Hi, tile and ceramics plants keep asking us for something that takes trays of fired scrap off a roller conveyor and tips them into a crusher. People do it by hand today, in dust, all shift. I want us to build a six-axis robot arm for it, complete with its stand and a gripper for the trays. It should carry 20 kg with the gripper included, and reach 1,811 mm to the wrist centre, which is what our integrators already draw. It needs at least 300° of swing at the base and one tray every 8 seconds. We'll sell the same arm for machine tending, so it must repeat within 0.1 mm and accept tools with an ISO 9409-1-100-6-M8 face.

The trays are 350 mm wide, up to 240 long and 80 high, weigh 7 kg at most and are below 60 °C. They come up on a lifter that is narrower than the tray. A tray must stay held if power or air fails, whichever way up it is. The wrist has to meet IP67 and the rest IP54. The arm's foot sits 1 m above the floor, the stand and its fixings get a 750 mm square of floor, and everything together stays under 450 kg. It runs from our usual cabinet: 200 V three-phase servo supply, 24 V, and 6 bar air.

Plan on 400 a year. I'd like to sell it complete for about €45,000, so parts and labour should stay near €22,000. We have our own machining, gear cutting (but no tooth grinding), sheet metal, welding and paint. Moulders, forges, foundries, heat treaters, and spring and rubber shops are all within a day's drive.

The designer's answer:

**From the tray back to the shoulder**

I start at the tray. It weighs 7 kg and I estimate the gripper at 11 kg, so 18 of the 20 kg are used. Their centres lie about 0.30 and 0.19 m from the J5 axis, so J5 holds 9.81 × (7 × 0.30 + 11 × 0.19) = 41 N m.

The reach is fixed, and I split it into 150 mm from J1 to J2, a 790 mm lower arm, and a forearm 835 mm long that lies 250 mm above the elbow: 150 + 790 + √(250² + 835²) = 1,811.6 mm. The 250 mm matters. If J4 crossed the J3 axis, its cable bore would run into the J3 motor.

With the arm straight out I estimate 32 kg at 0.4 m, 42 kg at 0.8 m, 24 kg at 1.3 m and the load at 1.9 m. J2 then holds about 1,130 N m. The same sum at J3 gives about 340 N m.

**Big joints without a coupling**

At J2 and J3 the motor lies on the joint's axis and its shaft carries the input of a cycloidal reducer. A belt would let the motor sit elsewhere, but it adds parts and stretch. J2 gets 12 N m × 156 × 0.8, about 1,500 N m, and J3 gets 5 × 141 × 0.8, about 560. Both exceed the static load, and the reducers are rated at 1,600 and 600 N m. At 175°/s the J2 motor turns at 4,550 rpm, below its 5,000. With no coupling to forgive an error, the motor's pilot bore and the reducer's seat are cut from one side in one holding.

Friction carries the torque into the lower arm. Twelve M12 screws at 65 kN on a 126 mm circle hold 12 × 65 × 0.15 × 63 = 7,400 N m, against a peak of 3,000. Their bare heads would press on the aluminium with 585 MPa, so hardened washers bring that down to 210.

J1 is different. With a solid reducer the cables would have to wrap round the outside of the base. I choose a hollow 35:1 reducer with a pipe of 52 mm bore through it, driven by a 24-tooth pinion on a 92-tooth centre gear. That makes 134:1 and about 1,200 N m. The cable trunk twists over 446 mm between two clips.

**A forearm with its middle left open**

The wrist's cables must pass through J4, so nothing may sit on its axis. A hollow reducer would do it, but the price aim speaks for a 400 W motor at the side and three spur stages, 66:1 in all, which give 76 N m. The J4 bearing sees about 300 N m of tilting: 2 × 300 / 0.103 = 5.8 kN, against a static rating of 38.

We can't grind teeth, and a large wheel moves in the quench. The fast wheels are therefore hobbed in tempered 42CrMo4, with no quench after it, and their small pinions are case hardened. So are the slow wheels, J1's centre gear and J4's last two, whose meshes have 0.24 and 0.18 mm of backlash. The first two stages keep 0.11 and 0.075 mm of backlash, which is 2.1 arcmin at the forearm. A sprung scissor wheel takes out the play of the last stage. Its six springs of 1.8 mm wire push with 220 N each at a radius of 57 mm, which holds 6 × 220 × 0.057 = 75 N m. With the wrist bent, tray and gripper need 41 of that, so 34 are left for speeding up.

The J5 and J6 motors could sit at the elbow and drive through nested shafts, but those would fill the bore. I put them at the front of the forearm, beside the cables. Each drives a 3:1 spur pair and then has to turn a corner. A bevel pair of 20:1 on a 92 mm ring would need a pinion of 4.6 mm, thinner than its own shaft. Hypoid sets with 26 mm offset allow a thicker pinion, at 20:1 for J5 and 15:1 for J6. J5 gets 56 N m and J6 gets 42; the tray's centre lies close to the J6 axis. At J5's peak of 120 N m the ring's teeth push with about 120 / 0.042 = 2.9 kN, and a load of 53 N m on its side adds 2 × 53 / 0.085 = 1.2 kN; the crossed roller bearing there has a static rating of 29.5. A mitre pair in the head carries J6 on to the flange.

**Holding a tray upside down**

Suction is a poor bet on dusty trays, and a fork drops them when it turns over. I use two jaws that open to 400 mm and close to 340. Each has a 25 mm cylinder that pulls with 247 N at 6 bar, and racks on one pinion keep the jaws centred. Ledges carry the tray, keepers hold it when inverted, and lips on the finger tips stop it sliding out.

The valve's spring closes the jaws without power, and a check valve keeps the air in if the arm's hose fails. With no air at all, a spring between the slides pulls each jaw with 64 N. Through the racks that makes 127 N, against the tray's 69.

**Making 400 a year**

The moving links are mostly hollow, with bosses on several sides. I have them sand cast in A356, aged to T6, with 1.3° of draft and 3 mm of stock on machined faces. Metal dies would cost a great deal for each of seven shapes at this volume. Iron would take the lower arm's casting from about 21 to 56 kg and add some 140 N m at J2, over a third of the margin there. The base doesn't move, so it is cast iron.

The stand is welded from 60 × 6 square tube under a 25 mm plate. Its feet reach outward, so the anchors can be drilled and tightened in the open. Deep covers are cast, flat sheet ones are laser cut. Reducers, bearings, hypoid sets and mitre gears are bought.

**Cables, building and service**

From the J1 pipe the bundle runs in conduit round the shoulder, up the lower arm under a cover, and in a second loop to a plug at the elbow. The tool's hose and cable form a harness of their own with a plug and a push-in fitting at either end, because they will wear first.

The arm is built on an open trestle: base and turret, lower arm, elbow, forearm, then the finished wrist. A spare turn of cable lets J5 and J6 be plugged in front of the forearm. It is then drawn back and clamped through a hatch, and the wrist comes off the same way. The arm goes onto its stand last.

**Check against the brief**

- Reach: met, 1,811 mm.
- Payload: met statically, as long as a full 20 kg lies within 0.27 m of the J5 axis and 0.21 m of the J6 axis, and the two distances together stay within 56 / (20 × 9.81) = 0.285 m, because J5 also takes J6's torque.
- Base swing: met, 340°.
- Cycle: to be tested. My planned moves add up to 6.2 s; setting the empty tray down has still to be planned into the other 1.8. The longest J1 swing averages 72°/s, against 195 available.
- Repeatability of 0.1 mm: missed by the sum so far, and to be tested before release. With the wrist bent, J4's 2.1 arcmin is about 0.16 mm at 0.27 m if the load changes sides. That is 0.08 mm either way from the middle, and J1's spur pair adds 0.24 × 1,811 / (92 × 35) / 2 = 0.07 mm at full reach. So J4's second stage needs a sprung scissor wheel too, and J1's pair a closer or sprung mesh. A full 20 kg at that distance pulls with 53 N m, and the last stage's springs hold 75. Springs of 1.6 mm wire would hold only 45 and give way, and 0.18 mm of play at the wheel's 70.5 mm radius would then add 0.18 × 270 / 70.5 = 0.7 mm.
- Tool face: met by an adapter on the flange, with six M8 on a 100 mm circle, a 63 mm recess and an 8 mm pin hole.
- Trays: met. There is 84 mm between ledge and keeper, and 243 mm between guard and lips. The NBR pads stand about 100 °C.
- Lifter: open. It must be narrower than 314 mm to pass between the closed ledges, and raise the tray more than 38 mm for the finger tips. The buyer has yet to confirm both.
- Holding without power or air: met at rest, missed in motion so far. With the jaws one above the other, the spring alone leaves about 8 m/s² for a hard stop. Before release the jaw spring must be made strong enough for the hardest brake stop, which has to be worked out, and tried on a full tray with the air off. The cylinders must still open the jaws against it.
- IP67: to be tested. IP54: missed so far, and to be tested too. The shoulder and trunk covers have openings round the J1 motor and for cables, so the motors and plugs behind them rely on their own seals. The open J1 pipe leads on to bare splices in the base, and must be closed round the trunk.
- Foot height: met, 1,000 mm. Floor: met, 660 mm square.
- Mass: met by estimate, 385 kg. The pieces add up to 379, of which the stand's steel is 126, and I allow 6 for cables, hoses and grease.
- Supply: met, 200 V motors, 24 V brakes and 6 bar air.
- Cost: not costed. Parts and labour must be added up against the €22,000 before release. Sand castings, the J4 spur train, and one small motor and pinion used three times all serve it.

I accept some weak spots. Turning J5 also turns the J6 train, so with J6 at 550°/s, J5 can only do about 115°/s in the adverse direction. This gripper limits J5 to ±80° and J6 to ±330°. The conduits at the elbow swing out some 0.47 m to the side, and the cell must leave room for them. Above 75 N m the last J4 stage shows its play again, and fast moves may still pass that; their torque has to be worked out. Three misses I don't accept, and they stay open: the model still has the 64 N jaw spring, its second J4 stage has no scissor wheel and J1's pair no closer mesh yet, and its J1 pipe is not closed round the trunk.

design.py (build123d, millimetres) builds the pieces and their assembly, and ends with product, the parts list, where each made piece names the folder of its shop programs. Its other words: bodies: what moves as one, the first standing still; joins: how the copies of a body hold; joints: a tree, each at 0 in the pose drawn; stops: copies that meet at the end of a range; couples: gears, screws, belts and cables; springs: their two ends; order: each copy with the way it comes from, and how far; show: about six seconds of the product at work; stands: false if it is held, hung or bolted down; mounted: what a wall, door or bench holds; yearly: how many are made in a year; spec: the ratings, loads, sizes and flows of such a product; drives: what moves each axis; tools: tool points with their payload; harnesses: wires and cables with their ends, holds and runs, cut to length. Part 1 of 5:

FILE: design.py
"""Six-axis handling robot, 20 kg at 1811 mm, with dust covers, stand and tray gripper."""

import functools
import math
from typing import NamedTuple

from build123d import *


# Each link has a frame of its own on its joint: x forward, y to the robot's left, z up.
# An outline is a list of arcs (u, v, radius) taken anticlockwise and joined by tangents; a negative radius is hollow.
# A turned profile is a list of corners (diameter, z) or (diameter, z, chamfer), from the bore at the low end outward.
X, Y, Z = Vector(1, 0, 0), Vector(0, 1, 0), Vector(0, 0, 1)
PITCH = {4: 0.7, 5: 0.8, 6: 1, 8: 1.25, 10: 1.5, 12: 1.75, 16: 2}
CLEARANCE = {4: 4.5, 5: 5.5, 6: 6.6, 8: 9, 10: 11, 12: 13.5, 16: 18}
COUNTERBORE = {4: 8, 5: 9.5, 6: 11, 8: 14.5, 10: 17.5, 12: 20, 16: 34}
HEAD = {4: 7, 5: 8.5, 6: 10, 8: 13, 10: 16, 12: 18, 16: 24}
HEXAGON = {4: 3, 5: 4, 6: 5, 8: 6, 10: 8, 12: 10, 16: 14}
WASHERS = {10: (10.5, 20, 2), 12: (13, 24, 2.5), 16: (17, 30, 3)}  # ISO 7089, hardened to 300 HV
KEYS = {8: (2, 1.2, 1), 12: (4, 2.5, 1.8), 16: (5, 3, 2.3), 19: (6, 3.5, 2.8), 20: (6, 3.5, 2.8), 24: (8, 4, 3.3)}  # DIN 6885: width, depth in shaft and hub
DRAFT = math.tan(math.radians(1.3))
STOCK = 3  # on the machined faces of a casting
ROOT_BLEND = 6  # where one body of a casting meets another
LEAD_IN = 0.6
PLAY, LARGE_PLAY = 0.04, 0.15  # on a bored pilot, and on a large or milled one
CENTRED = 0.02  # play of a reducer case's h7 pilot in its H7 seat
TIGHT, SNUG, JOURNAL = 0.03, 0.02, 0.01  # interference of a pressed wheel, of a key in its seat, and of a bearing on its shaft
SLIDING = 0.02  # play of a keyed gear on a motor's shaft
SEAL_GRIP, LIP_GRIP = 0.2, 0.5  # a rubber seal or plug is this much over its bore, and a lip under its shaft
GLAND = {1.5: 1.15, 2: 1.5, 3: 2.3}  # room for an O-ring's cord: 23 to 25 % squeeze
SHIM = 0.5  # each hypoid and mitre gear has one, chosen from 0.2 to 0.8 for the mounting distance that is etched on the gear
# Cut edges are broken 0.2 to 0.5 before coating: in the program or the tumbler, and by hand where neither gets. The breaks are not drawn
# The black screws are class 12.9 and the bright ones 8.8. They go in with medium thread locker, as do the cylinder rods in their lugs.
# The gear cover, the motor plate, the crossed roller rings, their shims and the draw screws' heads lie on flange sealant. Neither film is drawn


class Screws(NamedTuple):
    """Screws through one joint face. way points to the heads, grip is what they clamp, sink is the counterbore above their seat."""
    points: list
    way: Vector
    size: int
    length: int
    grip: float
    sink: float = 0
    through: float = 0  # thickness of the tapped piece, where the thread runs right through

    @property
    def thread(self):
        return self.through or self.length - self.grip + 2 * PITCH[self.size]

    @property
    def drilled(self):
        return self.through or self.thread + 3 * PITCH[self.size]

    def within(self, place):
        """The same screws, seen from a piece that stands at place."""
        back = place.inverse()
        return self._replace(points=[point(back, p) for p in self.points], way=heading(back, self.way))


class Seat(NamedTuple):
    """A stepped bore: the middle of its mouth, the way out of it, and (diameter, depth) from the mouth inward."""
    at: tuple
    way: Vector
    steps: list
    entered: tuple = ()  # the inner steps that take a seal or a bearing, and have a lead-in like the mouth


class Flat(NamedTuple):
    """A milled pad or pocket: its outline lies across way, with the floor at level."""
    way: Vector
    level: float
    arcs: list
    height: float


class Gear(NamedTuple):
    module: float
    teeth: int
    start: float
    end: float
    backlash: float = 0.06  # of the module, off each tooth

    @property
    def tip(self):
        return self.module * (self.teeth + 2)


class Motor(NamedTuple):
    flange: float
    plate: float
    pilot: float
    circle: float
    screw: int
    shaft: float
    reach: float
    key: float
    stator: float
    brake: float
    encoder: float
    spindle: float  # the shaft behind its keyed end
    shoulder: float = 0  # where that end begins


class Strip(NamedTuple):
    """Bent sheet: straight legs with a bend between each two; a positive angle folds up."""
    thickness: float
    radius: float
    width: float
    legs: list
    angles: list


def point(frame, p):
    return (frame * Pos(Vector(p))).position


def heading(frame, way):
    return point(frame, way) - frame.position


def facing(at, way, across=None):
    """A place whose z points along way."""
    return Plane(Vector(at), x_dir=across or (Y if abs(way.X) > 0.9 else X), z_dir=way).location


def polar(radius, angle):
    return radius * math.cos(math.radians(angle)), radius * math.sin(math.radians(angle))


def circle_of(at, way, diameter, count, start=0):
    return [point(facing(at, way), polar(diameter / 2, start + k * 360 / count)) for k in range(count)]


def rectangle(u0, u1, v0, v1, r):
    return [(u0 + r, v0 + r, r), (u1 - r, v0 + r, r), (u1 - r, v1 - r, r), (u0 + r, v1 - r, r)]


def centres(a, b):
    return a.module * (a.teeth + b.teeth) / 2


def motor_screws(motor, at, way, length, through=0):
    return Screws(circle_of(at, way, motor.circle, 4, 45), way, motor.screw, length, motor.plate, through=through)


def leg_places(strip):
    """Where each leg of a bent strip begins, on its underside."""
    places = [Location()]
    for leg, angle in zip(strip.legs, strip.angles):
        pivot = strip.radius + strip.thickness if angle > 0 else -strip.radius
        places.append(places[-1] * Pos(leg, 0, pivot) * Rot(0, -angle, 0) * Pos(0, 0, -pivot))
    return places


# ---- Axes
J2_FORWARD, J2_HEIGHT, ARM_LENGTH, J4_OFFSET, FOREARM_LENGTH, FLANGE_REACH = 150, 525, 790, 250, 835, 100
POSE = {"J1": -2, "J2": -27, "J3": -8, "J4": -10, "J5": -22, "J6": 10}  # J3 counts from square to the lower arm
# A cell sets narrower limits for its tool and its stand; this gripper needs J5 within 80 and J6 within 330. Those are not listed
RANGE = {"J1": (-170, 170), "J2": (-100, 160), "J3": (-85, 215), "J4": (-200, 200), "J5": (-180, 180), "J6": (-450, 450)}
WRIST_BORE = 50
ALONG_X, ALONG_J5 = facing((0, 0, 0), X), facing((0, 0, 0), -Y)  # where round pieces lie in their links

# ---- Stand
STAND_SIDE, STAND_TOP, STAND_EDGE = 500, 25, 1
STAND_HEIGHT = 1000
TUBE, TUBE_WALL, TUBE_CORNER = 60, 6, 9  # hot-finished, EN 10210
LOW_RAIL_HEIGHT = 235
FOOT_SPAN, FOOT_THICKNESS = (-40, 110), 16  # outward from the leg's middle
ANCHORS = [(75, -5), (75, 75), (-5, 75)]  # for M16 bonded anchors
LEG_OFFSET = (STAND_SIDE - TUBE) / 2
LEG_LENGTH = STAND_HEIGHT - STAND_TOP - FOOT_THICKNESS
RAIL_LENGTH = STAND_SIDE - 2 * TUBE
VENT, VENT_AT = 4, 40
STAND_OUTLINE = rectangle(-STAND_SIDE / 2, STAND_SIDE / 2, -STAND_SIDE / 2, STAND_SIDE / 2, TUBE_CORNER)
FOOT_OUTLINE = rectangle(*FOOT_SPAN, *FOOT_SPAN, 10)

# ---- Servo motors
LARGE_MOTOR = Motor(130, 12, 110, 145, 8, 24, 50, 30, 150, 35, 30, 24)
MEDIUM_MOTOR = Motor(100, 12, 95, 115, 8, 19, 35, 24, 130, 32, 28, 19)
SMALL_MOTOR = Motor(60, 7, 50, 70, 5, 8, 30, 10, 70, 26, 22, 14, 18)  # its shaft is ground down only where the pinion sits
MOTOR_PILOT_HEIGHT = 3
MOTOR_SEAT_DEPTH = MOTOR_PILOT_HEIGHT + GLAND[2]
DRAW_SCREWS = {motor: Screws([(0, 0, motor.reach)], Z, *sizes) for motor, sizes in ((LARGE_MOTOR, (8, 50, 35)), (MEDIUM_MOTOR, (6, 40, 29)))}  # in the DIN 332 centre hole
SOCKET_STANDOFF, SOCKET_SPREAD = 17, 18
# At J2 and J3 the motor's pilot runs right through the wall, and is cut from the reducer's side in one holding with the reducer's seat.
# A ring, pressed in from that side with retaining compound, carries the input's lip seal and backs the motor's O-ring.
SEAL_CARRIERS, CARRIER_WIDTH, CARRIER_GRIP = {LARGE_MOTOR: 116, MEDIUM_MOTOR: 100}, 14, 0.08


def motor_bore(motor, at, wall):
    carrier, shoulder = SEAL_CARRIERS[motor], wall - MOTOR_SEAT_DEPTH
    return Seat(Vector(at) - Y * wall, -Y, [(carrier + 4, shoulder - CARRIER_WIDTH - 1), (carrier, shoulder), (motor.pilot, wall)], (1,))


def seal_carrier(motor, seal):
    (shaft, seat, width), outside = seal, SEAL_CARRIERS[motor] + CARRIER_GRIP
    return [(seat, 0, LEAD_IN), (outside, 0, LEAD_IN), (outside, CARRIER_WIDTH, 0.5), (shaft + 4, CARRIER_WIDTH, 0.5), (shaft + 4, width + 0.5), (seat, width + 0.5)]


# ---- Bearings and seals (bore, outside, width)
J1_INPUT_BEARING, J4_SHAFT_BEARING, CROSS_SHAFT_BEARING = (70, 90, 10), (10, 26, 8), (20, 42, 12)  # 6814, 6000, 7004 A
ANGULAR_TRACK = (28.5, 34)
J4_BEARING, WRIST_BEARING = (70, 140, 16), (55, 120, 15)
J4_CIRCLES, WRIST_CIRCLES = (82, 103, 126), (65, 85, 105)  # inner screws, rollers, outer screws
RING_PLAY = 0.12  # round a bolted outer ring in its milled seat
TAPER_BEARING, TAPER_CUP, TAPER_CONE, TAPER_TRACK = (15, 35, 11.75), 10, 11, (24, 29)  # 30202
CUP_SHOULDER, CAGE_ROOM = 30, 32  # the 30202's abutment bores at its cup's wide and narrow face, which clear the cage
NEEDLE_BEARING = (15, 21, 12)  # HK1512
PIPE_SEAL, J2_SEAL, J3_SEAL, J4_SEAL, J6_SEAL = (60, 80, 8), (40, 55, 8), (32, 47, 7), (95, 115, 10), (55, 63, 5)
FACE_SEAL = (75, 95, 5.5)  # on the J5 hub and the tool flange; its lip runs on the crossed roller bearing's outer ring

# ---- Base
BASE_SIDE, BASE_FOOT, BASE_BOLT_SQUARE, BASE_HEIGHT = 343, 22, 300, 245
BASE_OUTLINE = rectangle(-BASE_SIDE / 2, BASE_SIDE / 2, -BASE_SIDE / 2, BASE_SIDE / 2, 12)
BASE_CONE = [(0, 10), (340, 10), (316, 222), (298, 234), (297, BASE_HEIGHT), (0, BASE_HEIGHT)]
BASE_DECK = 220
BASE_ROOM = [(0, 0), (320, 0), (296, BASE_DECK - 2, 12), (0, BASE_DECK - 2)]
BASE_BOX_SPAN, BASE_BOX_HEIGHT, BASE_BACK = (-112, 112), 200, -200
BASE_BOX = rectangle(-205.8, -90, *BASE_BOX_SPAN, 10)
BASE_WINDOW = rectangle(-84, 84, 42, 172, 12)
BASE_BOLTS = Screws([(a * BASE_BOLT_SQUARE / 2, b * BASE_BOLT_SQUARE / 2, 0) for a in (-1, 1) for b in (-1, 1)], Z, 16, 45, 20 + WASHERS[16][2], through=STAND_TOP)
BASE_BOLT_HOLES = BASE_BOLTS._replace(grip=BASE_BOLTS.grip - WASHERS[16][2], sink=3)
EYEBOLT_THREADS = Screws([(a * 112, b * 158, BASE_FOOT) for a in (-1, 1) for b in (-1, 1)], Z, 10, 17, 0, through=BASE_FOOT)  # DIN 580, to lift the folded arm
PLATE, PANEL_THICKNESS = 3, 4  # brackets, connector plate
PANEL_PLACE = facing((BASE_BACK, 0, 107), -X, -Y)
PANEL_OUTLINE = rectangle(-100, 100, -82, 82, 8)
PANEL_SCREWS = Screws([point(PANEL_PLACE, (u, v)) for u in (-92, 0, 92) for v in (-73, 73)], -X, 5, 12, PANEL_THICKNESS)
PANEL_SOCKETS, SOCKET_CUTOUT, SOCKET_HOLES = [(-64, -6), (8, -6)], (35, 86), (32, 103)  # heavy-duty housing, size 16B
SOCKET_CUTOUTS = [rectangle(u - SOCKET_CUTOUT[0] / 2, u + SOCKET_CUTOUT[0] / 2, v - SOCKET_CUTOUT[1] / 2, v + SOCKET_CUTOUT[1] / 2, 2) for u, v in PANEL_SOCKETS]
SOCKET_HEIGHT, SOCKET_DEPTH = 29, 14
LEVER_WIDTH, LEVER_WALL, LEVER_PIVOT, LEVER_END, LEVER_LEVEL = 57, 4, 32, 62, 16  # a locking lever at each end
BATTERY_AT, BATTERY_BOX, BATTERY_HOLES, BATTERY_LEAD_HOLE = (68, -12), (36, 72, 62), 86, 16
AIR_INLET_AT, AIR_INLET_THREAD = (68, 52), 12
AIR_INLET = [(4, -12), (AIR_INLET_THREAD, -12, 0.6), (AIR_INLET_THREAD, 0), (18, 0), (18, 5), (13, 5), (13, 18, 1), (4, 18)]
SOCKET_SCREWS = Screws([(u + a * SOCKET_HOLES[0] / 2, v + b * SOCKET_HOLES[1] / 2, PANEL_THICKNESS) for u, v in PANEL_SOCKETS for a in (-1, 1) for b in (-1, 1)]
                       + [(BATTERY_AT[0], BATTERY_AT[1] + b * BATTERY_HOLES / 2, PANEL_THICKNESS) for b in (-1, 1)], Z, 4, 10, 5, through=PANEL_THICKNESS)

# ---- J1: hollow cycloidal reducer, centre gear and cable pipe
TURRET_BOTTOM, TABLE_TOP, TABLE_PAD = 303, 372, 367
J1_CASE = [(201, 247), (293, 247, 2), (293, TURRET_BOTTOM, 1), (250 - CENTRED, TURRET_BOTTOM), (250 - CENTRED, 309, 1), (201, 309), (201, 290), (225, 278), (201, 266)]
J1_CARRIER = [(64, 240), (200 - LARGE_PLAY, 240, 1), (200 - LARGE_PLAY, 266.2), (224, 278), (200, 289.8), (200, 306), (70.2, 306), (70.2, 275), (61, 275), (61, 243), (64, 243)]
PIPE_O_RING, PIPE_O_RING_LEVEL = (60, 2.5), 241.5
J1_INPUT = [(63, 275.2), (70, 275.2), (70, 308), (112, 308), (112, 318), (80, 318), (80, 332, 0.5), (76, 332), (76, 342), (70 + JOURNAL, 342), (70 + JOURNAL, 352, 0.5), (63, 352)]
J1_CARRIER_SEAT = Seat((0, 0, BASE_HEIGHT), Z, [(200, 5), (62, 30)])
J1_CARRIER_SCREWS = Screws(circle_of((0, 0, 240), -Z, 164, 9, 20), -Z, 12, 40, 240 - BASE_DECK, 3)
STOP_PIN, STOP_PIN_DEPTH = (12, 20, 80), 40  # two spring pins meet at 173 degrees either way
TURRET_PIN_AT, BASE_PIN_AT, BASE_PIN_BOSS = (158, 0, TURRET_BOTTOM), (-164, 0, BASE_HEIGHT - 2), 24
J1_GEAR, J1_PINION = Gear(2, 92, 0, 14), Gear(2, 24, 0, 16)
J1_MOTOR_ANGLE = 113
J1_MOTOR_AT = (*polar(centres(J1_GEAR, J1_PINION), J1_MOTOR_ANGLE), TABLE_PAD)
J1_CASE_SCREWS = Screws(circle_of((0, 0, TURRET_BOTTOM), Z, 270, 12, J1_MOTOR_ANGLE + 15), -Z, 10, 45, 25, 32)
J1_GEAR_LEVEL = 318
J1_GEAR_PLACE, PIPE_PLACE = Pos(0, 0, J1_GEAR_LEVEL), Pos(0, 0, BASE_DECK)
J1_GEAR_BLANK = [(80, 0, 0.6), (J1_GEAR.tip, 0), (J1_GEAR.tip, J1_GEAR.end), (80, J1_GEAR.end, 0.6)]
J1_GEAR_SCREWS = Screws(circle_of((0, 0, J1_GEAR_LEVEL), Z, 98, 6), Z, 6, 22, J1_GEAR.end, through=10)
J1_PINION_BLANK = [(LARGE_MOTOR.shaft + SLIDING, 0, 0.5), (J1_PINION.tip, 0), (J1_PINION.tip, J1_PINION.end), (40, J1_PINION.end), (40, 34, 1), (LARGE_MOTOR.shaft + SLIDING, 34, 0.5)]
PIPE_FLANGE = 8
CABLE_PIPE = [(52, -PIPE_FLANGE, 2), (124, -PIPE_FLANGE, 0.6), (124, 0, 0.6), (62 - PLAY, 0), (62 - PLAY, 14), (60, 18), (60, 146, 1), (52, 146, 1.5)]
PIPE_PAD = Flat(-Z, BASE_DECK, [(0, 0, 64)], 3)
PIPE_SCREWS = Screws(circle_of((0, 0, BASE_DECK), -Z, 106, 3, 60), -Z, 5, 16, PIPE_FLANGE)
AXIS_BRACKET = Strip(PLATE, 4, 70, [24, 145], [90])  # holds a bundle in a hollow axis
AXIS_BRACKET_REACH = 57  # from the axis to the end of its foot
AXIS_BRACKET_SCREWS = Screws([(9, v, 0) for v in (-15, 15)], Z, 5, 10, PLATE)
BASE_BRACKET_PLACE = facing((AXIS_BRACKET_REACH, 0, BASE_DECK - PIPE_FLANGE), -Z, -X)
BASE_BRACKET_SCREWS = AXIS_BRACKET_SCREWS.within(BASE_BRACKET_PLACE.inverse())._replace(through=PIPE_FLANGE)

# ---- Turret and shoulder cover
TURRET_PARTING, TURRET_WALL, J2_CASE_FACE, J2_MOTOR_FACE = 23, (16, 30), -100, 32
TABLE_OUTLINE = [(0, 0, 150), (148, -55, 22), (133, TURRET_PARTING, 40), (148, 92, 22), (0, 158, 22), (-94, 158, 22), (-52, TURRET_PARTING, 100)]
SHOULDER_RADIUS = 119
UPRIGHT_OUTLINE = [(80, 326, 20), (168, 326, 20), (J2_FORWARD, J2_HEIGHT, SHOULDER_RADIUS), (15, 415, -45)]
SHOULDER_OUTLINE = [(-110, 387, 12), (182, 388, 12), (231, 470, 12), (231, 557, 12), (195, 598, 14), (-98, 588, 24)]
SHOULDER_END = [(28, 398, 10), (186, 398, 10), (220, 472, 10), (220, 542, 10), (180, 584, 12), (36, 578, 18)]
SHOULDER_CREASE, SHOULDER_WIDTH, SHOULDER_BLEND, COVER_WALL = 190, 258, 8, 5
SHOULDER_EARS, EAR_RADIUS, EAR_THICKNESS = [(251, 508), (130, 620), (20, 620), (-85, 620), (-130, 560), (-130, 410)], 10, 8
EAR_CAST, EAR_SEAT, SEAT_CUTTER = 9.5, 5.5, 50  # a side cutter mills each ear to thickness, to 5.5 past its screw
TURRET_WALL_OUTLINE = [(-110, 350, 12), (170, 350, 12), *SHOULDER_OUTLINE[2:]]
SHOULDER_NOTCH = [(-109, 10, 6), (26, 10, 6), (16, 166, 10), (-101, 166, 10)]  # round the J1 motor
TURRET_WINDOW = rectangle(-38, 48, 374, 452, 14)
# Behind the shoulder a cover shuts in the loose wires, from the cable pipe to where they enter their conduits
TRUNK_ARCH = (-37, 506, 37)  # x, z and radius of the trunk's turn under it
TRUNK_COVER_OUTLINE, TRUNK_COVER_FACE = [(-40, 386, 12), (42, 386, 12), (42, 425, 12), (*TRUNK_ARCH[:2], 59), (-84, 450, 12)], -52
TRUNK_COVER_EARS = [(-104, 490), (-67, 390), (6, 557)]
TRUNK_COVER_SLOT, TRUNK_COVER_MOUTH = [(-75, 422, 16), (-87, 440, 16)], [(0, 0, 33)]  # for the two conduits, and over the cable pipe
TRUNK_COVER_SCREWS = Screws([(x, TURRET_WALL[0], z) for x, z in TRUNK_COVER_EARS], -Y, 5, 16, EAR_THICKNESS, through=TURRET_WALL[1] - TURRET_WALL[0])
GUSSET = [(TURRET_PARTING, [(169, 318, 13), (251, 457, 7)]), (112, [(167, 318, 10), (180, 334, 5)])]
J1_ROOM = Seat((0, 0, TURRET_BOTTOM), -Z, [(250, 6 + GLAND[3]), (236, 39), (J1_INPUT_BEARING[1], 49), (PIPE_SEAL[1], 58), (62, 72)], (2, 3))  # the bearing slides in, H7
TURRET_POCKET, TURRET_POCKET_SPAN = [(140, 366, 14), (166, 366, 14), (188, 392, 10), (94, 392, 10)], (-120, 8)
TABLE_POCKETS, TABLE_POCKET = [(-87, 150), (143, 88)], [(0, -10), (36, -10), (33, 36, 6), (0, 36)]  # from below
J1_MOTOR_PAD = Flat(Z, TABLE_PAD, rectangle(-125, 24, 41, 190, 6), 6)
J1_MOTOR_SEAT = Seat(J1_MOTOR_AT, Z, [(LARGE_MOTOR.pilot, MOTOR_SEAT_DEPTH), (56, 52)])
J1_MOTOR_SCREWS = motor_screws(LARGE_MOTOR, J1_MOTOR_AT, Z, 25)
J2_MOTOR_AT = (J2_FORWARD, J2_MOTOR_FACE, J2_HEIGHT)
J2_MOTOR_PAD = rectangle(J2_FORWARD - 66, J2_FORWARD + 66, J2_HEIGHT - 66, J2_HEIGHT + 66, 15)
J2_MOTOR_SEAT = Seat(J2_MOTOR_AT, Y, [(LARGE_MOTOR.pilot, MOTOR_SEAT_DEPTH)])
J2_MOTOR_SCREWS = motor_screws(LARGE_MOTOR, J2_MOTOR_AT, Y, 25)
J2_CASE_AT = (J2_FORWARD, J2_CASE_FACE, J2_HEIGHT)
J2_CASE_SEAT = Seat(J2_CASE_AT, -Y, [(202, 45 + GLAND[3])])
J2_ROOM = [(0, 0), (196, 0), (190, 106, 14), (0, 106)]
J2_MOTOR_BORE = motor_bore(LARGE_MOTOR, J2_MOTOR_AT, J2_MOTOR_FACE - J2_CASE_FACE - J2_ROOM[-1][1])
J2_SEAL_CARRIER = seal_carrier(LARGE_MOTOR, J2_SEAL)
J2_CASE_SCREWS = Screws(circle_of(J2_CASE_AT, -Y, 220, 16), -Y, 8, 30, 16, 10)
SHOULDER_SCREWS = Screws([(x, TURRET_WALL[1], z) for x, z in SHOULDER_EARS], Y, 5, 16, EAR_THICKNESS)
# The arm's buffer meets the cast lug at 160.5 degrees and the stop dog at -102.5, before the arm meets anything.
STOP_LUG, STOP_LUG_SPAN = [(160, 326, 19), (201, 326, 19)], (-99, -57)
STOP_DOG_SEAT = Seat((-35, -80, TABLE_PAD), Z, [(48, 3)])
STOP_DOG = [(0, 0), (48 - LARGE_PLAY, 0, 1), (48 - LARGE_PLAY, 79, 2), (0, 79)]
STOP_DOG_PAD = Flat(Z, TABLE_PAD, [(*STOP_DOG_SEAT.at[:2], 29)], 6)
STOP_DOG_PLACE = Pos(STOP_DOG_SEAT.at) * Pos(0, 0, -STOP_DOG_SEAT.steps[0][1])
STOP_DOG_SCREW = Screws([STOP_DOG_PLACE.position], Z, 8, 80, 68, 11)
LOOP_BRACKET = Strip(PLATE, 4, 96, [52, 48], [-60])
LOOP_BRACKET_PLACE = Rot(0, 0, 215) * Pos(102, 0, TABLE_PAD)
LOOP_BRACKET_PAD = Flat(Z, TABLE_PAD, [(*tuple(point(LOOP_BRACKET_PLACE, (u, v)))[:2], r) for u, v, r in rectangle(-3, 62, -51, 51, 6)], 6)
LOOP_BRACKET_SCREWS = Screws([point(LOOP_BRACKET_PLACE, (14, v)) for v in (-34, 34)], Z, 6, 14, PLATE)

# ---- J2 and J3 cycloidal reducers: z runs from the case's seat toward the motor
J2_CASE = [(180, -25), (238, -25, 1), (238, 0, 1), (202 - CENTRED, 0), (202 - CENTRED, 45, 1), (180, 45), (180, 18), (194, 11), (180, 4)]
J2_CARRIER = [(0, -33), (179 - LARGE_PLAY, -33, 1), (179 - LARGE_PLAY, 4.2), (193, 11), (179, 17.8), (179, 71), (24.2, 71), (24.2, 37), (0, 37)]
J2_INPUT = [(CLEARANCE[8], 47), (24, 47, 1), (24, 74), (40, 74, 2), (40, 128, 1), (LARGE_MOTOR.shaft + SLIDING, 128), (LARGE_MOTOR.shaft + SLIDING, 82), (CLEARANCE[8], 82)]
J3_CASE = [(129, -22), (184, -22, 1.5), (184, 0, 1), (148 - CENTRED, 0), (148 - CENTRED, 40, 1), (129, 40), (129, 16), (141, 10), (129, 4)]
J3_CARRIER = [(0, -30), (128 - LARGE_PLAY, -30, 1), (128 - LARGE_PLAY, 4.2), (140, 10), (128, 15.8), (128, 39), (20.2, 39), (20.2, 11), (0, 11)]
J3_INPUT = [(CLEARANCE[6], 19), (20, 19, 1), (20, 41), (32, 41, 2), (32, 79, 1), (MEDIUM_MOTOR.shaft + SLIDING, 79), (MEDIUM_MOTOR.shaft + SLIDING, 48), (CLEARANCE[6], 48)]

# ---- Lower arm
ARM_FACE, ARM_INNER, ARM_PARTING, ARM_OUTER = -128, -131, -148, -236
ARM_OUTLINE = [(0, 0, 115), (1266, 500, -1200), (0, ARM_LENGTH, 92), (-1266, 500, -1200)]
ARM_SLOPES = [(712, -154, 886), (30, -186, -118)]  # z where the outer face starts to fall away, and (y, z) where it ends
ARM_SLOPE_BLEND = 120
ARM_EDGE, ARM_INNER_EDGE = 8, 13
ARM_WALL, ARM_RIM, CHANNEL_FLOOR = 13, 23, -200
ARM_ROOM = [(66, 140, 18), (1266, 500, -1213), (43, 676, 18), (-43, 676, 18), (-1266, 500, -1213), (-66, 140, 18)]
ARM_CHANNEL = [(0, 0, 91), (1266, 500, -1200 - ARM_RIM), (0, ARM_LENGTH, 70), (-1266, 500, -1200 - ARM_RIM)]
ARM_HUBS, HUB_FLOOR = [(0, 196, 166), (ARM_LENGTH, 152, 128)], -157  # height, pad, bolt recess
HUB_FACES = [Flat(-Y, HUB_FLOOR + 2, [(0, z, recess / 2 - 4)], 3) for z, _, recess in ARM_HUBS]
ARM_SEATS = [Seat((0, ARM_FACE, 0), Y, [(179, 5)]), Seat((0, ARM_FACE, ARM_LENGTH), Y, [(128, 5)])]
HUB_WEB = 22  # under the washers
J2_CARRIER_SCREWS = Screws(circle_of((0, ARM_FACE - 5, 0), -Y, 126, 12, 15), -Y, 12, 40, HUB_WEB + WASHERS[12][2])  # tightened to 65 kN
J3_CARRIER_SCREWS = Screws(circle_of((0, ARM_FACE - 5, ARM_LENGTH), -Y, 94, 10), -Y, 10, 40, HUB_WEB + WASHERS[10][2])  # tightened to 45 kN
CORE_HOLES, CORE_HOLE = (275, 455, 635), 44
ARM_WINDOWS = [[(0, z, CORE_HOLE / 2)] for z in CORE_HOLES]
ARM_DRAINS, DRAIN = [(0, CHANNEL_FLOOR, z) for z in CORE_HOLES], 7
SHEET = 2  # flat covers
CORE_PLUG = [(0, -12), (CORE_HOLE + SEAL_GRIP, -12, 1), (CORE_HOLE + SEAL_GRIP, 0), (54, 0), (54, 1), (40, 3), (0, 3)]
CORE_PLUG_SCREW = Screws([(0, 0, 3)], Z, 6, 10, 0, through=15)
CABLE_COVER = [(80, 112, 8), (1266, 500, -1210), (59, 674, 8), (-59, 674, 8), (-1266, 500, -1210), (-80, 112, 8)]
CABLE_COVER_SCREWS = Screws([(a * x, ARM_OUTER, z) for x, z in ((72, 225), (52, 415), (54, 606)) for a in (-1, 1)], -Y, 5, 12, SHEET)
BUFFER_AT, BUFFER_POST = (-20, 196), [(0, -2), (58, -2), (54, 25, 2), (0, 25)]
BUFFER_SEAT = Seat((BUFFER_AT[0], ARM_INNER + BUFFER_POST[-1][1], BUFFER_AT[1]), Y, [(25, 10)])  # the core's pilot takes the blow
BUFFER_PLACE = facing(BUFFER_SEAT.at, Y)
BUFFER = [(0, -10), (25 - LARGE_PLAY, -10, 0.6), (25 - LARGE_PLAY, 0), (40, 0), (40, 42, 4), (0, 42)]
BUFFER_SCREW = Screws([point(BUFFER_PLACE, Z * BUFFER[0][1])], Y, 12, 65, 39, 13)
BUFFER_BOSS, BUFFER_BOSS_DEPTH = [(-85, BUFFER_AT[1], 22), (*BUFFER_AT, 22)], 28  # inside the arm
ELBOW_LUG_AT, ELBOW_LUG = (38, ARM_INNER - 2, 680), [(0, 0), (30, 0), (25, 36, 3), (0, 36)]

# ---- Elbow housing, with the motor sleeve and the J4 gear room
J3_CASE_FACE, SLEEVE_START, J3_MOTOR_FACE, SLEEVE_END, CAP_CREASE, CAP_END = -103, -40, -20, 135, 170, 190
ELBOW_RADIUS = 94
ELBOW_BOSS = [(0, J3_CASE_FACE), (2 * ELBOW_RADIUS, J3_CASE_FACE), (2 * ELBOW_RADIUS, SLEEVE_START + 4), (150, SLEEVE_START + 16), (0, SLEEVE_START + 16)]
SLEEVE_OUTLINE = [(52, -93, 30), (88, -50, -6), (91, -32, 6), (85, 85, 12), (0, 60, 40), (-67, 68, 30), (-62, -88, 35), (0, -85, 40)]
SLEEVE_ROOM = [(46, -87, 24), (60, 73, 14), (0, 60, 29), (-61, 63, 24), (-58, -84, 27), (0, -83, 30)]
CAP_OUTLINE = [(52, -93, 30), (73, -20, 24), (73, 73, 24), (-67, 68, 30), (-62, -88, 35)]
CAP_CHAMFER = 16
CAP_SCREWS = Screws([(x, SLEEVE_END, z) for x, z in ((88, 62), (77, -62), (-90, 55), (-90, -70))], Y, 5, 20, 10, 55)
SLEEVE_SCREWS = [Screws([(97, 114, 55)], X, 5, 10, 0), Screws([(82, 114, -60)], X, 5, 10, 0, through=12)]  # they blank two threads for the user's equipment
J3_CASE_AT, J3_MOTOR_AT = (0, J3_CASE_FACE, 0), (0, J3_MOTOR_FACE, 0)
J2_CASE_PLACE, J3_CASE_PLACE = facing(J2_CASE_AT, Y), facing(J3_CASE_AT, Y)
J2_CARRIER_PLACE, J3_CARRIER_PLACE = facing((0, J2_CASE_FACE, 0), Y), facing((0, J3_CASE_FACE, ARM_LENGTH), Y)
J3_CASE_SEAT = Seat(J3_CASE_AT, -Y, [(148, 40 + GLAND[3])])
J3_ROOM = [(0, 0), (142, 0), (140, 39), (84, 39), (80, 60, 5), (0, 60)]
J3_CASE_SCREWS = Screws(circle_of(J3_CASE_AT, -Y, 166, 12, 15), -Y, 8, 25, 12, 11)
J3_MOTOR_PAD = Flat(Y, J3_MOTOR_FACE, rectangle(-52, 52, -52, 52, 11), 3)
J3_MOTOR_SEAT = Seat(J3_MOTOR_AT, Y, [(MEDIUM_MOTOR.pilot, MOTOR_SEAT_DEPTH)])
J3_MOTOR_BORE = motor_bore(MEDIUM_MOTOR, J3_MOTOR_AT, J3_MOTOR_FACE - J3_CASE_FACE - J3_CASE_SEAT.steps[0][1])
J3_SEAL_CARRIER = seal_carrier(MEDIUM_MOTOR, J3_SEAL)
J3_MOTOR_SCREWS = motor_screws(MEDIUM_MOTOR, J3_MOTOR_AT, Y, 25)
# The J3 stop lies over the reducer's black ring. The lower arm's lug meets its buffers at -87 and 217, before the forearm meets anything
J3_STOP_PLACE = Rot(0, 46, 0) * Pos(0, 0, ELBOW_RADIUS + 2)
J3_STOP_HALF, J3_STOP_SPAN, J3_STOP_HEIGHT = 30, (-124, -87), 20
J3_STOP = rectangle(-J3_STOP_HALF, J3_STOP_HALF, *J3_STOP_SPAN, 2)
J3_STOP_PAD = [(0, 0, ELBOW_RADIUS - 4), *((*tuple(point(J3_STOP_PLACE, (a * J3_STOP_HALF, 0, -2)))[::2], 4) for a in (1, -1))]
J3_STOP_FLAT = [(a * (J3_STOP_HALF + 6), J3_STOP_SPAN[1] + 1) for a in (1, -1)]  # where the milled part of the pad ends
J3_STOP_SCREWS = Screws([(a * 20, -94.5, 0) for a in (-1, 1)], Z, 8, 35, J3_STOP_HEIGHT)
J3_BUFFER = (20, 10)  # diameter, height
J3_BUFFER_STUDS = [Screws([(a * J3_STOP_HALF, -112, J3_STOP_HEIGHT / 2)], X * a, 6, 10, 0) for a in (-1, 1)]
GEARBOX_PAD, GEARBOX_FLOOR, GEARBOX_FACE, GEAR_COVER_FACE = -2, 14, 85, 100
GEARBOX_OUTLINE = [(-42, 139, 28), (100, 139, 28), (152, 160, 26), (152, 213, 26), (0, J4_OFFSET, 92)]
GEARBOX_NECK, GEARBOX_NECK_DEPTH = rectangle(-62, 118, 40, 130, 12), 74
GEAR_COVER_BOSS = [(0, GEAR_COVER_FACE - 2), (152, GEAR_COVER_FACE - 2), (142, 124, 5), (0, 124)]
GEAR_COVER_SCREWS = Screws([(GEARBOX_FACE, y, z) for y, z in ((16, 332), (70, 302), (115, 263), (163, 225), (166, 158), (100, 122), (30, 121), (-42, 122), (-66, 180), (-83, 250), (-54, 314))], X, 6, 22, 11, 8)
GEAR_COVER_DOWELS = [(GEARBOX_FACE, -52, 150), (GEARBOX_FACE, 167, 192)]
DOWEL, DOWEL_DEPTH = 6, 9
# Both dowels of a pair are pressed into one piece. What goes over them has a reamed hole for the first, and for the second a slot that points at the first
DOWEL_SLOT = 8  # its length; it is as wide as the dowel
ELBOW_CABLE_AT, ELBOW_CABLE_HOLE = (0, 70), 30  # (y, z), through both walls of the sleeve
CABLE_BUSH, CABLE_BUSH_X = [(26, -10), (ELBOW_CABLE_HOLE + SEAL_GRIP, -10, 0.6), (ELBOW_CABLE_HOLE + SEAL_GRIP, 0), (36, 0), (36, 2, 0.8), (26, 2, 1)], -97
ELBOW_SOCKET_PAD = Flat(X, 95, rectangle(-50, 34, 28, 104, 11), 3)
ELBOW_SOCKET_SCREWS = Screws([(95, y, z) for y, z in ((-28, 38), (26, 38), (26, 78))], X, 5, 14, 4)
ELBOW_SOCKET, ELBOW_SOCKET_FLANGE, HOOD_SPAN = [(100, -81, 5), (143, -81, 5), (143, -20, 5), (104, 14, 5), (100, 14, 5)], rectangle(-38, 32, 31, 90, 5), (48, 92, 148)
HOOD_OUTLINES = (rectangle(104, 147, -85, -12, 6), rectangle(106, 145, -92, -44, 8))
HOOD_GLAND_AT, HOOD_GLAND_WAY, HOOD_GLAND = (125, -66, 138), Vector(0, -0.6, 0.8), [(0, 0), (34, 0), (34, 34, 3), (0, 34)]

# ---- J4 spur train
# A motor's mesh takes up 0.15 of run-out and centre distance, and the second stage 0.1. The two leave 2.1 arcmin at the forearm.
CLOSE_MESH, MOTOR_MESH, QUENCH_ALLOWANCE = 0.03, 0.05, 0.04  # a tooth's thinning, of the module
MOTOR_PINION = Gear(0.8, 20, 0, 11, MOTOR_MESH + QUENCH_ALLOWANCE)
MOTOR_PINION_BLANK = [(SMALL_MOTOR.shaft + SLIDING, 0, 0.3), (MOTOR_PINION.tip, 0), (MOTOR_PINION.tip, 11), (SMALL_MOTOR.shaft + SLIDING, 11, 0.3)]
FIRST_WHEEL, FIRST_PINION = Gear(0.8, 80, 17, 27, MOTOR_MESH), Gear(1.25, 18, 31, 50, CLOSE_MESH)
SECOND_WHEEL, SECOND_PINION = Gear(1.25, 63, 34, 48, CLOSE_MESH), Gear(1.5, 20, 48, 82)
J4_WHEEL, J4_WHEEL_HUB = Gear(1.5, 94, 56, 74), 95
SECOND_SHAFT_ANGLE = -60
SECOND_Y, SECOND_DROP = polar(centres(J4_WHEEL, SECOND_PINION), SECOND_SHAFT_ANGLE)
TRAIN_Z = J4_OFFSET + SECOND_DROP
FIRST_Y = SECOND_Y + centres(SECOND_WHEEL, FIRST_PINION)
J4_MOTOR_AT = (GEARBOX_PAD, FIRST_Y + centres(FIRST_WHEEL, MOTOR_PINION), TRAIN_Z)
WHEEL_SEAT, WHEEL_HUB, WHEEL_KEY = 16, 14, 10


def pinion_shaft(pinion):
    journal, width = J4_SHAFT_BEARING[0] + JOURNAL, J4_SHAFT_BEARING[2]
    return [(0, GEARBOX_FLOOR - width), (journal, GEARBOX_FLOOR - width, 0.5), (journal, GEARBOX_FLOOR), (14.5, GEARBOX_FLOOR), (14.5, pinion.start - WHEEL_HUB - 1.5),
            (WHEEL_SEAT + TIGHT, pinion.start - WHEEL_HUB), (WHEEL_SEAT + TIGHT, pinion.start), (pinion.tip, pinion.start), (pinion.tip, pinion.end), (14.5, pinion.end),
            (14.5, GEARBOX_FACE), (journal, GEARBOX_FACE), (journal, GEARBOX_FACE + width, 0.5), (0, GEARBOX_FACE + width)]


FIRST_SHAFT, SECOND_SHAFT = pinion_shaft(FIRST_PINION), pinion_shaft(SECOND_PINION)
FIRST_WHEEL_BLANK = [(WHEEL_SEAT, 17, 0.4), (FIRST_WHEEL.tip, 17), (FIRST_WHEEL.tip, 27), (30, 27), (30, 31, 0.5), (WHEEL_SEAT, 31, 0.4)]
SECOND_WHEEL_BLANK = [(WHEEL_SEAT, 34, 0.4), (SECOND_WHEEL.tip, 34), (SECOND_WHEEL.tip, 48), (WHEEL_SEAT, 48, 0.4)]
J4_WHEEL_BLANK = [(WRIST_BORE, -1, 1.5), (60, -1, 1), (60, 56), (J4_WHEEL.tip, 56), (J4_WHEEL.tip, 74), (J4_WHEEL_HUB - PLAY, 74), (J4_WHEEL_HUB - PLAY, GEARBOX_FACE, 0.5),
                  (70, GEARBOX_FACE), (70, 92, 0.6), (WRIST_BORE, 92, 1)]
# The last stage has no play: a scissor wheel turns on the output wheel's hub, and six springs press the two onto opposite flanks with 75 N m.
# Each spring lies half in either wheel and bears on one end of either pocket. A pin holds the wheels in line until they are
# in mesh, and is drawn out through a grease plug's hole. They are drawn as pinned
SCISSOR_WHEEL = J4_WHEEL._replace(start=74.1, end=81.1)
SCISSOR_BLANK = [(J4_WHEEL_HUB, SCISSOR_WHEEL.start, 0.6), (J4_WHEEL.tip, SCISSOR_WHEEL.start), (J4_WHEEL.tip, SCISSOR_WHEEL.end), (102, SCISSOR_WHEEL.end),
                 (102, GEARBOX_FACE - 0.1, 0.5), (J4_WHEEL_HUB, GEARBOX_FACE - 0.1, 0.5)]
SPRING_WIRE, SPRING_OUTSIDE, SPRING_COILS, SPRING_FREE, SPRING_FITTED = 1.8, 9, 4.5, 19.6, 16
SPRING_RADIUS, SPRING_COUNT, SPRING_POCKET = 57, 6, (13, 20)  # the pocket's width and length
SPRING_PLACES = [Rot(0, 0, k * 360 / SPRING_COUNT) * Pos(SPRING_RADIUS, 0, (J4_WHEEL.end + SCISSOR_WHEEL.start) / 2) for k in range(SPRING_COUNT)]
SET_PIN, SET_PIN_RADIUS = 4, 62
SET_PIN_AT = polar(SET_PIN_RADIUS, 180 / SPRING_COUNT)


def spring_pockets(way):
    """The half pockets in the face that looks this way."""
    (width, length), depth = SPRING_POCKET, SPRING_OUTSIDE / 2 + 0.1
    arcs = rectangle(-width / 2, width / 2, *sorted(way.Z * v for v in (-SPRING_FITTED / 2, length - SPRING_FITTED / 2)), 2)
    return [Flat(way, place.position.Z - way.Z * depth, [(*tuple(point(place, (u, v)))[:2], r) for u, v, r in arcs], depth) for place in SPRING_PLACES]


GEAR_ROOM = [(-16, 150, 18), (SECOND_Y, TRAIN_Z, 46), (FIRST_Y, TRAIN_Z, 40), (138, TRAIN_Z, 18), (138, 212, 16), (0, J4_OFFSET, 77)]
J4_BEARING_FACE = GEARBOX_FACE + J4_BEARING[2]
J4_REAR_PAD = 116
J4_MOTOR_PAD = rectangle(J4_MOTOR_AT[1] - 32, J4_MOTOR_AT[1] + 32, TRAIN_Z - 32, TRAIN_Z + 32, 8)
J4_REAR_SEAT = Seat((GEARBOX_PAD, 0, J4_OFFSET), -X, [(PIPE_SEAL[1], 10), (62, 18)])
J4_MOTOR_SEAT = Seat(J4_MOTOR_AT, -X, [(SMALL_MOTOR.pilot, MOTOR_SEAT_DEPTH), (22, 18)])
J4_MOTOR_SCREWS = motor_screws(SMALL_MOTOR, J4_MOTOR_AT, -X, 16)
REAR_SHAFT_SEATS = [Seat((GEARBOX_FLOOR, y, TRAIN_Z), X, [J4_SHAFT_BEARING[1:], (22, 10)]) for y in (FIRST_Y, SECOND_Y)]
FRONT_SHAFT_SEATS = [Seat((GEARBOX_FACE, y, TRAIN_Z), -X, [(J4_SHAFT_BEARING[1], J4_SHAFT_BEARING[2] + 0.3), (22, 10)]) for y in (FIRST_Y, SECOND_Y)]  # with end float
J4_BEARING_SEAT = Seat((GEARBOX_FACE, 0, J4_OFFSET), -X, [(J4_BEARING[1] + RING_PLAY, J4_BEARING[2]), (110, 30)])
J4_SEAL_SEAT = Seat((124, 0, J4_OFFSET), X, [(J4_SEAL[1], J4_SEAL[2])])
J4_BEARING_SCREWS = Screws(circle_of((J4_BEARING_FACE, 0, J4_OFFSET), -X, J4_CIRCLES[2], 8), -X, 6, 20, 9.5, 7)
J4_WHEEL_SCREWS = Screws(circle_of((J4_BEARING_FACE, 0, 0), -X, J4_CIRCLES[0], 12), -X, 6, 55, 38, 7)
J4_END_COVER, GROMMET_AT, GROMMET_HOLE = [(0, J4_OFFSET, J4_REAR_PAD / 2 - 1)], (GEARBOX_PAD - SHEET, 0, J4_OFFSET + 6), 30  # keeps dust out of the forearm
GROMMET_BORE = 16
J4_END_SCREWS = Screws([(GEARBOX_PAD, y, J4_OFFSET - 35) for y in (-35, 35)], -X, 5, 10, SHEET)
J4_BRACKET_PLACE = facing((GEARBOX_PAD - SHEET, 0, J4_OFFSET + AXIS_BRACKET_REACH), -X, -Z)
J4_BRACKET_SCREWS = AXIS_BRACKET_SCREWS.within((Pos(SHEET, 0) * J4_BRACKET_PLACE).inverse())._replace(length=12, grip=PLATE + SHEET)
J4_COVER_OUTLINE, J4_COVER_LENGTH = [(103, 137, 14), (154, 158, 27), (154, 214, 27), (103, 231, 14)], 180
J4_COVER_EARS = [(82, 134), (112, 252)]
J4_COVER_SLOT = [(-148, TRAIN_Z, 20), (20, TRAIN_Z, 24)]  # for the motor's leads
J4_COVER_SCREWS = Screws([(0, y, z) for y, z in J4_COVER_EARS], -X, 5, 16, EAR_THICKNESS)
# A bracket behind the gear room clamps the wrist motors' cables, and ends the arm's tool lines at a socket and an air outlet
ELBOW_BRACKET = Strip(PLATE, 4, 66, [24, 155], [90])
ELBOW_BRACKET_PLACE, ELBOW_LEG = facing((0, -6, 157), -X, Y), leg_places(ELBOW_BRACKET)[1]
ELBOW_BRACKET_SCREWS = AXIS_BRACKET_SCREWS.within(ELBOW_BRACKET_PLACE.inverse())
TOOL_SOCKET_PLACE, AIR_OUTLET_PLACE = (ELBOW_LEG * facing((u, -15), -Z) for u in (17, 45))
TOOL_SOCKET_THREAD, TOOL_SOCKET_FACE, TOOL_SOCKET_TAIL = 16, 4, -19  # M12 A-coded, IEC 61076-2-101
TOOL_SOCKET = [(0, TOOL_SOCKET_TAIL), (8, TOOL_SOCKET_TAIL), (8, -15), (TOOL_SOCKET_THREAD, -15, 0.6), (TOOL_SOCKET_THREAD, 0), (20, 0), (20, TOOL_SOCKET_FACE, 0.4),
               (12, TOOL_SOCKET_FACE), (12, -5), (8.4, -5), (8.4, TOOL_SOCKET_FACE), (0, TOOL_SOCKET_FACE)]
NUTS = {5: (8, 4.7, 6.2), 6: (10, 5.2, 7), AIR_INLET_THREAD: (18, 6, 6), TOOL_SOCKET_THREAD: (19, 3, 3)}  # flats, height, height with the nylon ring

# ---- Forearm and wrist case. A row is x, right side, left side, half height, right and left corner radius.
NECK_START, FOREARM_END, CASE_START, FOREARM_WALL = 126, 668, 680, 8
FOREARM_SECTION = (-135, 44, 84, 46, 58)
FOREARM_ROWS = [(NECK_START, -67, 67, 67, 62, 62), (170, -58, 57, 58, 53, 53), (215, -57, 51, 55, 49, 50), (260, -63, 47, 56, 48, 50), (305, -79, 45, 61, 48, 52),
                (350, -102, 44, 70, 48, 55), (395, -123, 44, 79, 47, 57), (440, -133, 44, 83, 46, 58), (485, *FOREARM_SECTION)]
FOREARM_SPIGOT = [(WRIST_BORE, 94, LEAD_IN), (70, 94, 0.6), (70, J4_BEARING_FACE), (J4_SEAL[0], J4_BEARING_FACE, 1), (J4_SEAL[0], NECK_START), (WRIST_BORE, NECK_START)]

WEAR_SLEEVE = [(J4_SEAL[0] - 0.08, 111), (J4_SEAL[0] + 0.48, 111), (J4_SEAL[0] + 0.48, NECK_START), (J4_SEAL[0] - 0.08, NECK_START)]  # the J4 seal's track
FOREARM_ROOM_SPAN = (140, 648)
FOREARM_MOUTH = [(-94, -55, 12), (-42, -55, 12), (0, 0, 28), (-42, 55, 12), (-94, 55, 12)]
CLIP_BOSS, CLIP_BOSS_TOP = [(445, -26, 10), (445, 26, 10)], 22  # inside, opposite the hatch
HATCH_FACE, HATCH_OUTLINE, HATCH_WINDOW = -139, [(444, 0, 49), (472, 0, 49)], [(444, 0, 36), (472, 0, 36)]
HATCH_SCREWS = Screws([(x, HATCH_FACE, z) for x in (430, 486) for z in (-40, 40)], -Y, 4, 12, 2 * SHEET)
NECK_BOSS_AT, NECK_BOSS, NECK_BOSS_TOP = (275, 0), [(275, -20, 13), (275, 0, 13)], 61
STRAP_SPAN, STRAP_THICKNESS = (526, 558), 3
CASE_FLANGE = 706
CASE_ROWS = [(700, -133, -30, 80, 44, 24), (718, -132, -50, 77, 40, 20), (738, -130, -62, 73, 34, 16), (760, -126, -67, 69, 27, 13), (795, -120, -67, 66, 18, 11), (FOREARM_LENGTH, -118, -68, 65, 14, 10)]
WRIST_RADIUS, CASE_INNER, CASE_OUTER = 68, -65, -121
CASE_SCREWS = Screws([(FOREARM_END, y, a * z) for y, z in ((-82, 75), (-30, 75), (22, 48)) for a in (-1, 1)], X, 6, 45, 32, 8)
CASE_NOTCHES = [Flat(Z * a, a * 69, rectangle(FOREARM_END + CASE_SCREWS.grip, 766, -91, -73, 3.5), 16) for a in (-1, 1)]  # for the first two screws
MOTOR_PLATE_BORE = Seat((FOREARM_END, 0, 0), -X, [(WRIST_BORE, CASE_START - FOREARM_END)])
CASE_BORE = Seat((CASE_START, 0, 0), -X, [(WRIST_BORE, CASE_FLANGE - CASE_START + 1)])
SEALING_CAP = [(0, 0), (WRIST_BORE + SEAL_GRIP, 0, 0.5), (WRIST_BORE + SEAL_GRIP, 10, 1), (45, 10), (45, 2), (0, 2)]  # shuts the bore while the tool's lines run outside
CASE_DOWELS = [(-2, 66), (-2, -66)]  # (y, z)

# ---- J5 and J6 trains
WRIST_WHEEL = Gear(0.8, 60, 0, 9, MOTOR_MESH)
HYPOID_RATIO, HYPOID_OFFSET, WRIST_MOTOR_Z = {"J5": 20, "J6": 15}, 26, 32
PINION_AXES = {"J5": (-98, HYPOID_OFFSET), "J6": (-101, -HYPOID_OFFSET)}
MOTOR_SHIFT = math.sqrt(centres(WRIST_WHEEL, MOTOR_PINION) ** 2 - (WRIST_MOTOR_Z - HYPOID_OFFSET) ** 2)
WRIST_MOTORS = {j: (FOREARM_END, y + MOTOR_SHIFT, math.copysign(WRIST_MOTOR_Z, z)) for j, (y, z) in PINION_AXES.items()}
WRIST_MOTOR_SEATS = [Seat(at, -X, [(SMALL_MOTOR.pilot, MOTOR_SEAT_DEPTH), (22, CASE_START - FOREARM_END)]) for at in WRIST_MOTORS.values()]
WRIST_MOTOR_SCREWS = {j: motor_screws(SMALL_MOTOR, at, -X, 16, CASE_START - FOREARM_END) for j, at in WRIST_MOTORS.items()}
POCKET_FLOOR = 704
SPUR_POCKET = Flat(-X, POCKET_FLOOR, [(*PINION_AXES["J6"], 27), (PINION_AXES["J6"][0], -47, 11), (*WRIST_MOTORS["J6"][1:], 13),
                                      (*WRIST_MOTORS["J5"][1:], 13), (PINION_AXES["J5"][0], 47, 11), (*PINION_AXES["J5"], 27)], POCKET_FLOOR - CASE_START)
# A pinion, its two taper bearings and their spacer slide out of the case as one. The needle bearing in the case carries the pinion's head.
# The shim on the bore's floor sets the mesh. The outer shim is then chosen so that the stack stands proud of the pocket's floor
# by the nip, and the retainer clamps the cups before it can bottom.
SPACER_LENGTH, NIP = 33, 0.1
CARTRIDGE_LENGTH = SPACER_LENGTH + 2 * (TAPER_CUP + SHIM)
NEEDLE_SEAT, NEEDLE_END = NEEDLE_BEARING[1] - 0.03, 85  # R6, for a drawn cup in light alloy
PINION_SEATS = [Seat((POCKET_FLOOR, y, z), -X, [(TAPER_BEARING[1], CARTRIDGE_LENGTH - NIP), (CAGE_ROOM, 63), (NEEDLE_SEAT, NEEDLE_END), (17, 104)]) for y, z in PINION_AXES.values()]
BEARING_SPACER = [(CUP_SHOULDER, 0, 0.3), (TAPER_BEARING[1] - PLAY, 0, 0.5), (TAPER_BEARING[1] - PLAY, SPACER_LENGTH, 0.5), (CUP_SHOULDER, SPACER_LENGTH, 0.3)]
CONE_PROUD = TAPER_BEARING[2] - TAPER_CUP
WRIST_WHEEL_START = -17  # along the pinion, from the retainer
WRIST_WHEEL_BORE, WRIST_WHEEL_LENGTH = 12, SHIM - CONE_PROUD - WRIST_WHEEL_START
WRIST_WHEEL_BLANK = [(WRIST_WHEEL_BORE, 0, 0.4), (WRIST_WHEEL.tip, 0), (WRIST_WHEEL.tip, 9), (22, 9), (22, WRIST_WHEEL_LENGTH, 0.4), (WRIST_WHEEL_BORE, WRIST_WHEEL_LENGTH, 0.4)]
PINION_SHIM, CROSS_SHAFT_SHIM = (CAGE_ROOM, 34.8), (20, 28)
PINION_COLLAR = CARTRIDGE_LENGTH - SHIM + CONE_PROUD
HYPOID_PINION = [(0, -23), (10, -23, 0.8), (10, -15), (11.98, -15), (11.98, -1), (15 + JOURNAL, -1, 0.4), (15 + JOURNAL, PINION_COLLAR), (20, PINION_COLLAR),
                 (20, 61), (15, 61), (15, 86), (12, 90), (12, 104, 1), (0, 104)]  # pinions and rings are drawn without their teeth
SHAFT_NUTS = {10: (0.75, 18, 5.2), 15: (1, 25, 7)}  # self-locking: pitch, outside, height
RETAINER_EARS = [(PINION_AXES["J6"][0], -50, 7), (-82, 0, 8), (PINION_AXES["J5"][0], 50, 7), (-116, 0, 8)]
RETAINER_OUTLINE = [arc for ear, joint in zip(RETAINER_EARS, ("J6", "J5", "J5", "J6")) for arc in (ear, (*PINION_AXES[joint], 23))]
RETAINER_HOLE = CAGE_ROOM
RETAINER_SCREWS = Screws([(POCKET_FLOOR, y, z) for y, z, _ in RETAINER_EARS], -X, 4, 12, NIP + PLATE)
J5_BEARING_SEAT = Seat((FOREARM_LENGTH, CASE_INNER, 0), Y, [(WRIST_BEARING[1] + RING_PLAY, WRIST_BEARING[2]), (95, CASE_INNER - CASE_OUTER)])
J5_BEARING_FACE = CASE_INNER - WRIST_BEARING[2]
J5_BEARING_SCREWS = Screws(circle_of((FOREARM_LENGTH, J5_BEARING_FACE, 0), Y, WRIST_CIRCLES[2], 8), Y, 5, 18, 9.6, 6)
WRIST_COVER = [(0, -3), (95 - LARGE_PLAY, -3, 0.6), (95 - LARGE_PLAY, 0), (128, 0, 0.5), (128, 8, 2), (0, 8)]
WRIST_COVER_PLACE = facing((FOREARM_LENGTH, CASE_OUTER, 0), -Y)
WRIST_COVER_PAD = Flat(-Y, CASE_OUTER, [(FOREARM_LENGTH, 0, WRIST_RADIUS + 1)], 8)
WRIST_COVER_GLAND = Seat(WRIST_COVER_PLACE.position, -Y, [(101, GLAND[2])])
WRIST_COVER_SCREWS = Screws(circle_of((FOREARM_LENGTH, CASE_OUTER, 0), -Y, 111, 6), -Y, 5, 12, 3, 6)
# Along the J5 axis, z counts from the wrist centre toward the cover.
J5_RING = [(55, 80 + SHIM), (78, 80 + SHIM), (78, 81), (92, 81), (92, 90), (75, 91.5), (75, 85), (55, 85)]
J6_RING = [(20, 92 + SHIM), (27, 92 + SHIM), (27, 94), (46, 94, 2), (46, 109), (75, 109), (75, 107.5), (92, 109), (92, 116), (32, 116), (32, 110), (20, 110)]
RING_SHIM = (WRIST_BEARING[0] + 0.3, 78)
HEAD_FACE = 55
# The cross shaft runs in two angular contact bearings, pressed back to back against the hub's land. The spacer between their inner rings
# is ground shorter than the land as measured, so that the shaft's nut preloads the pair with about 300 N.
HUB_BORE, HUB_RIM, HUB_LAND, PRELOAD = CROSS_SHAFT_BEARING[1] - JOURNAL, -CASE_INNER - FACE_SEAL[2], (64, 80), 0.02
J5_HUB = [(HUB_BORE, 52, 0.5), (94 - PLAY, 52, 0.6), (94 - PLAY, HEAD_FACE), (120, HEAD_FACE, 0.5), (120, HUB_RIM, 0.5), (FACE_SEAL[0], HUB_RIM), (FACE_SEAL[0], 65, 0.5), (55, 65),
          (55, 84, 0.6), (53, 84), (53, 92, 0.5), (HUB_BORE, 92, 0.5), (HUB_BORE, HUB_LAND[1]), (36, HUB_LAND[1]), (36, HUB_LAND[0]), (HUB_BORE, HUB_LAND[0])]
J5_HUB_SCREWS = Screws(circle_of((0, -HEAD_FACE, 0), -Y, 107, 6, 30), -Y, 5, 12, 3.5, 1.5)
J5_RING_SCREWS = Screws(circle_of((0, CASE_INNER, 0), -Y, WRIST_CIRCLES[0], 8), -Y, 5, 30, 20, through=13)
CROSS_SHAFT = [(0, 35), (27, 35, 0.5), (27, 39), (20 + TIGHT, 39), (20 + TIGHT, 51), (20 + JOURNAL, 52), (20 + JOURNAL, 108.5, 0.5), (13.5, 108.5), (13.5, 110.5), (15, 110.5), (15, 117, 0.8), (0, 117)]
CROSS_SHAFT_SPACER = [(20.1, HUB_LAND[0], 0.4), (26, HUB_LAND[0], 0.4), (26, HUB_LAND[1] - PRELOAD, 0.4), (20.1, HUB_LAND[1] - PRELOAD, 0.4)]
CROSS_SHAFT_KEYS, CROSS_KEY = (45.3, 98.8), 12
KEY_SIDES = (X, -X)  # two keys under each hub
MITRE = Gear(2, 44, 0, 11, 0.005)  # 11 wide along the cone; lapped as a pair to 0.02 of backlash, which is 1.6 arcmin at the flange
MITRE_DRIVER_BACK = HUB_LAND[0] - CROSS_SHAFT_BEARING[2] - SHIM
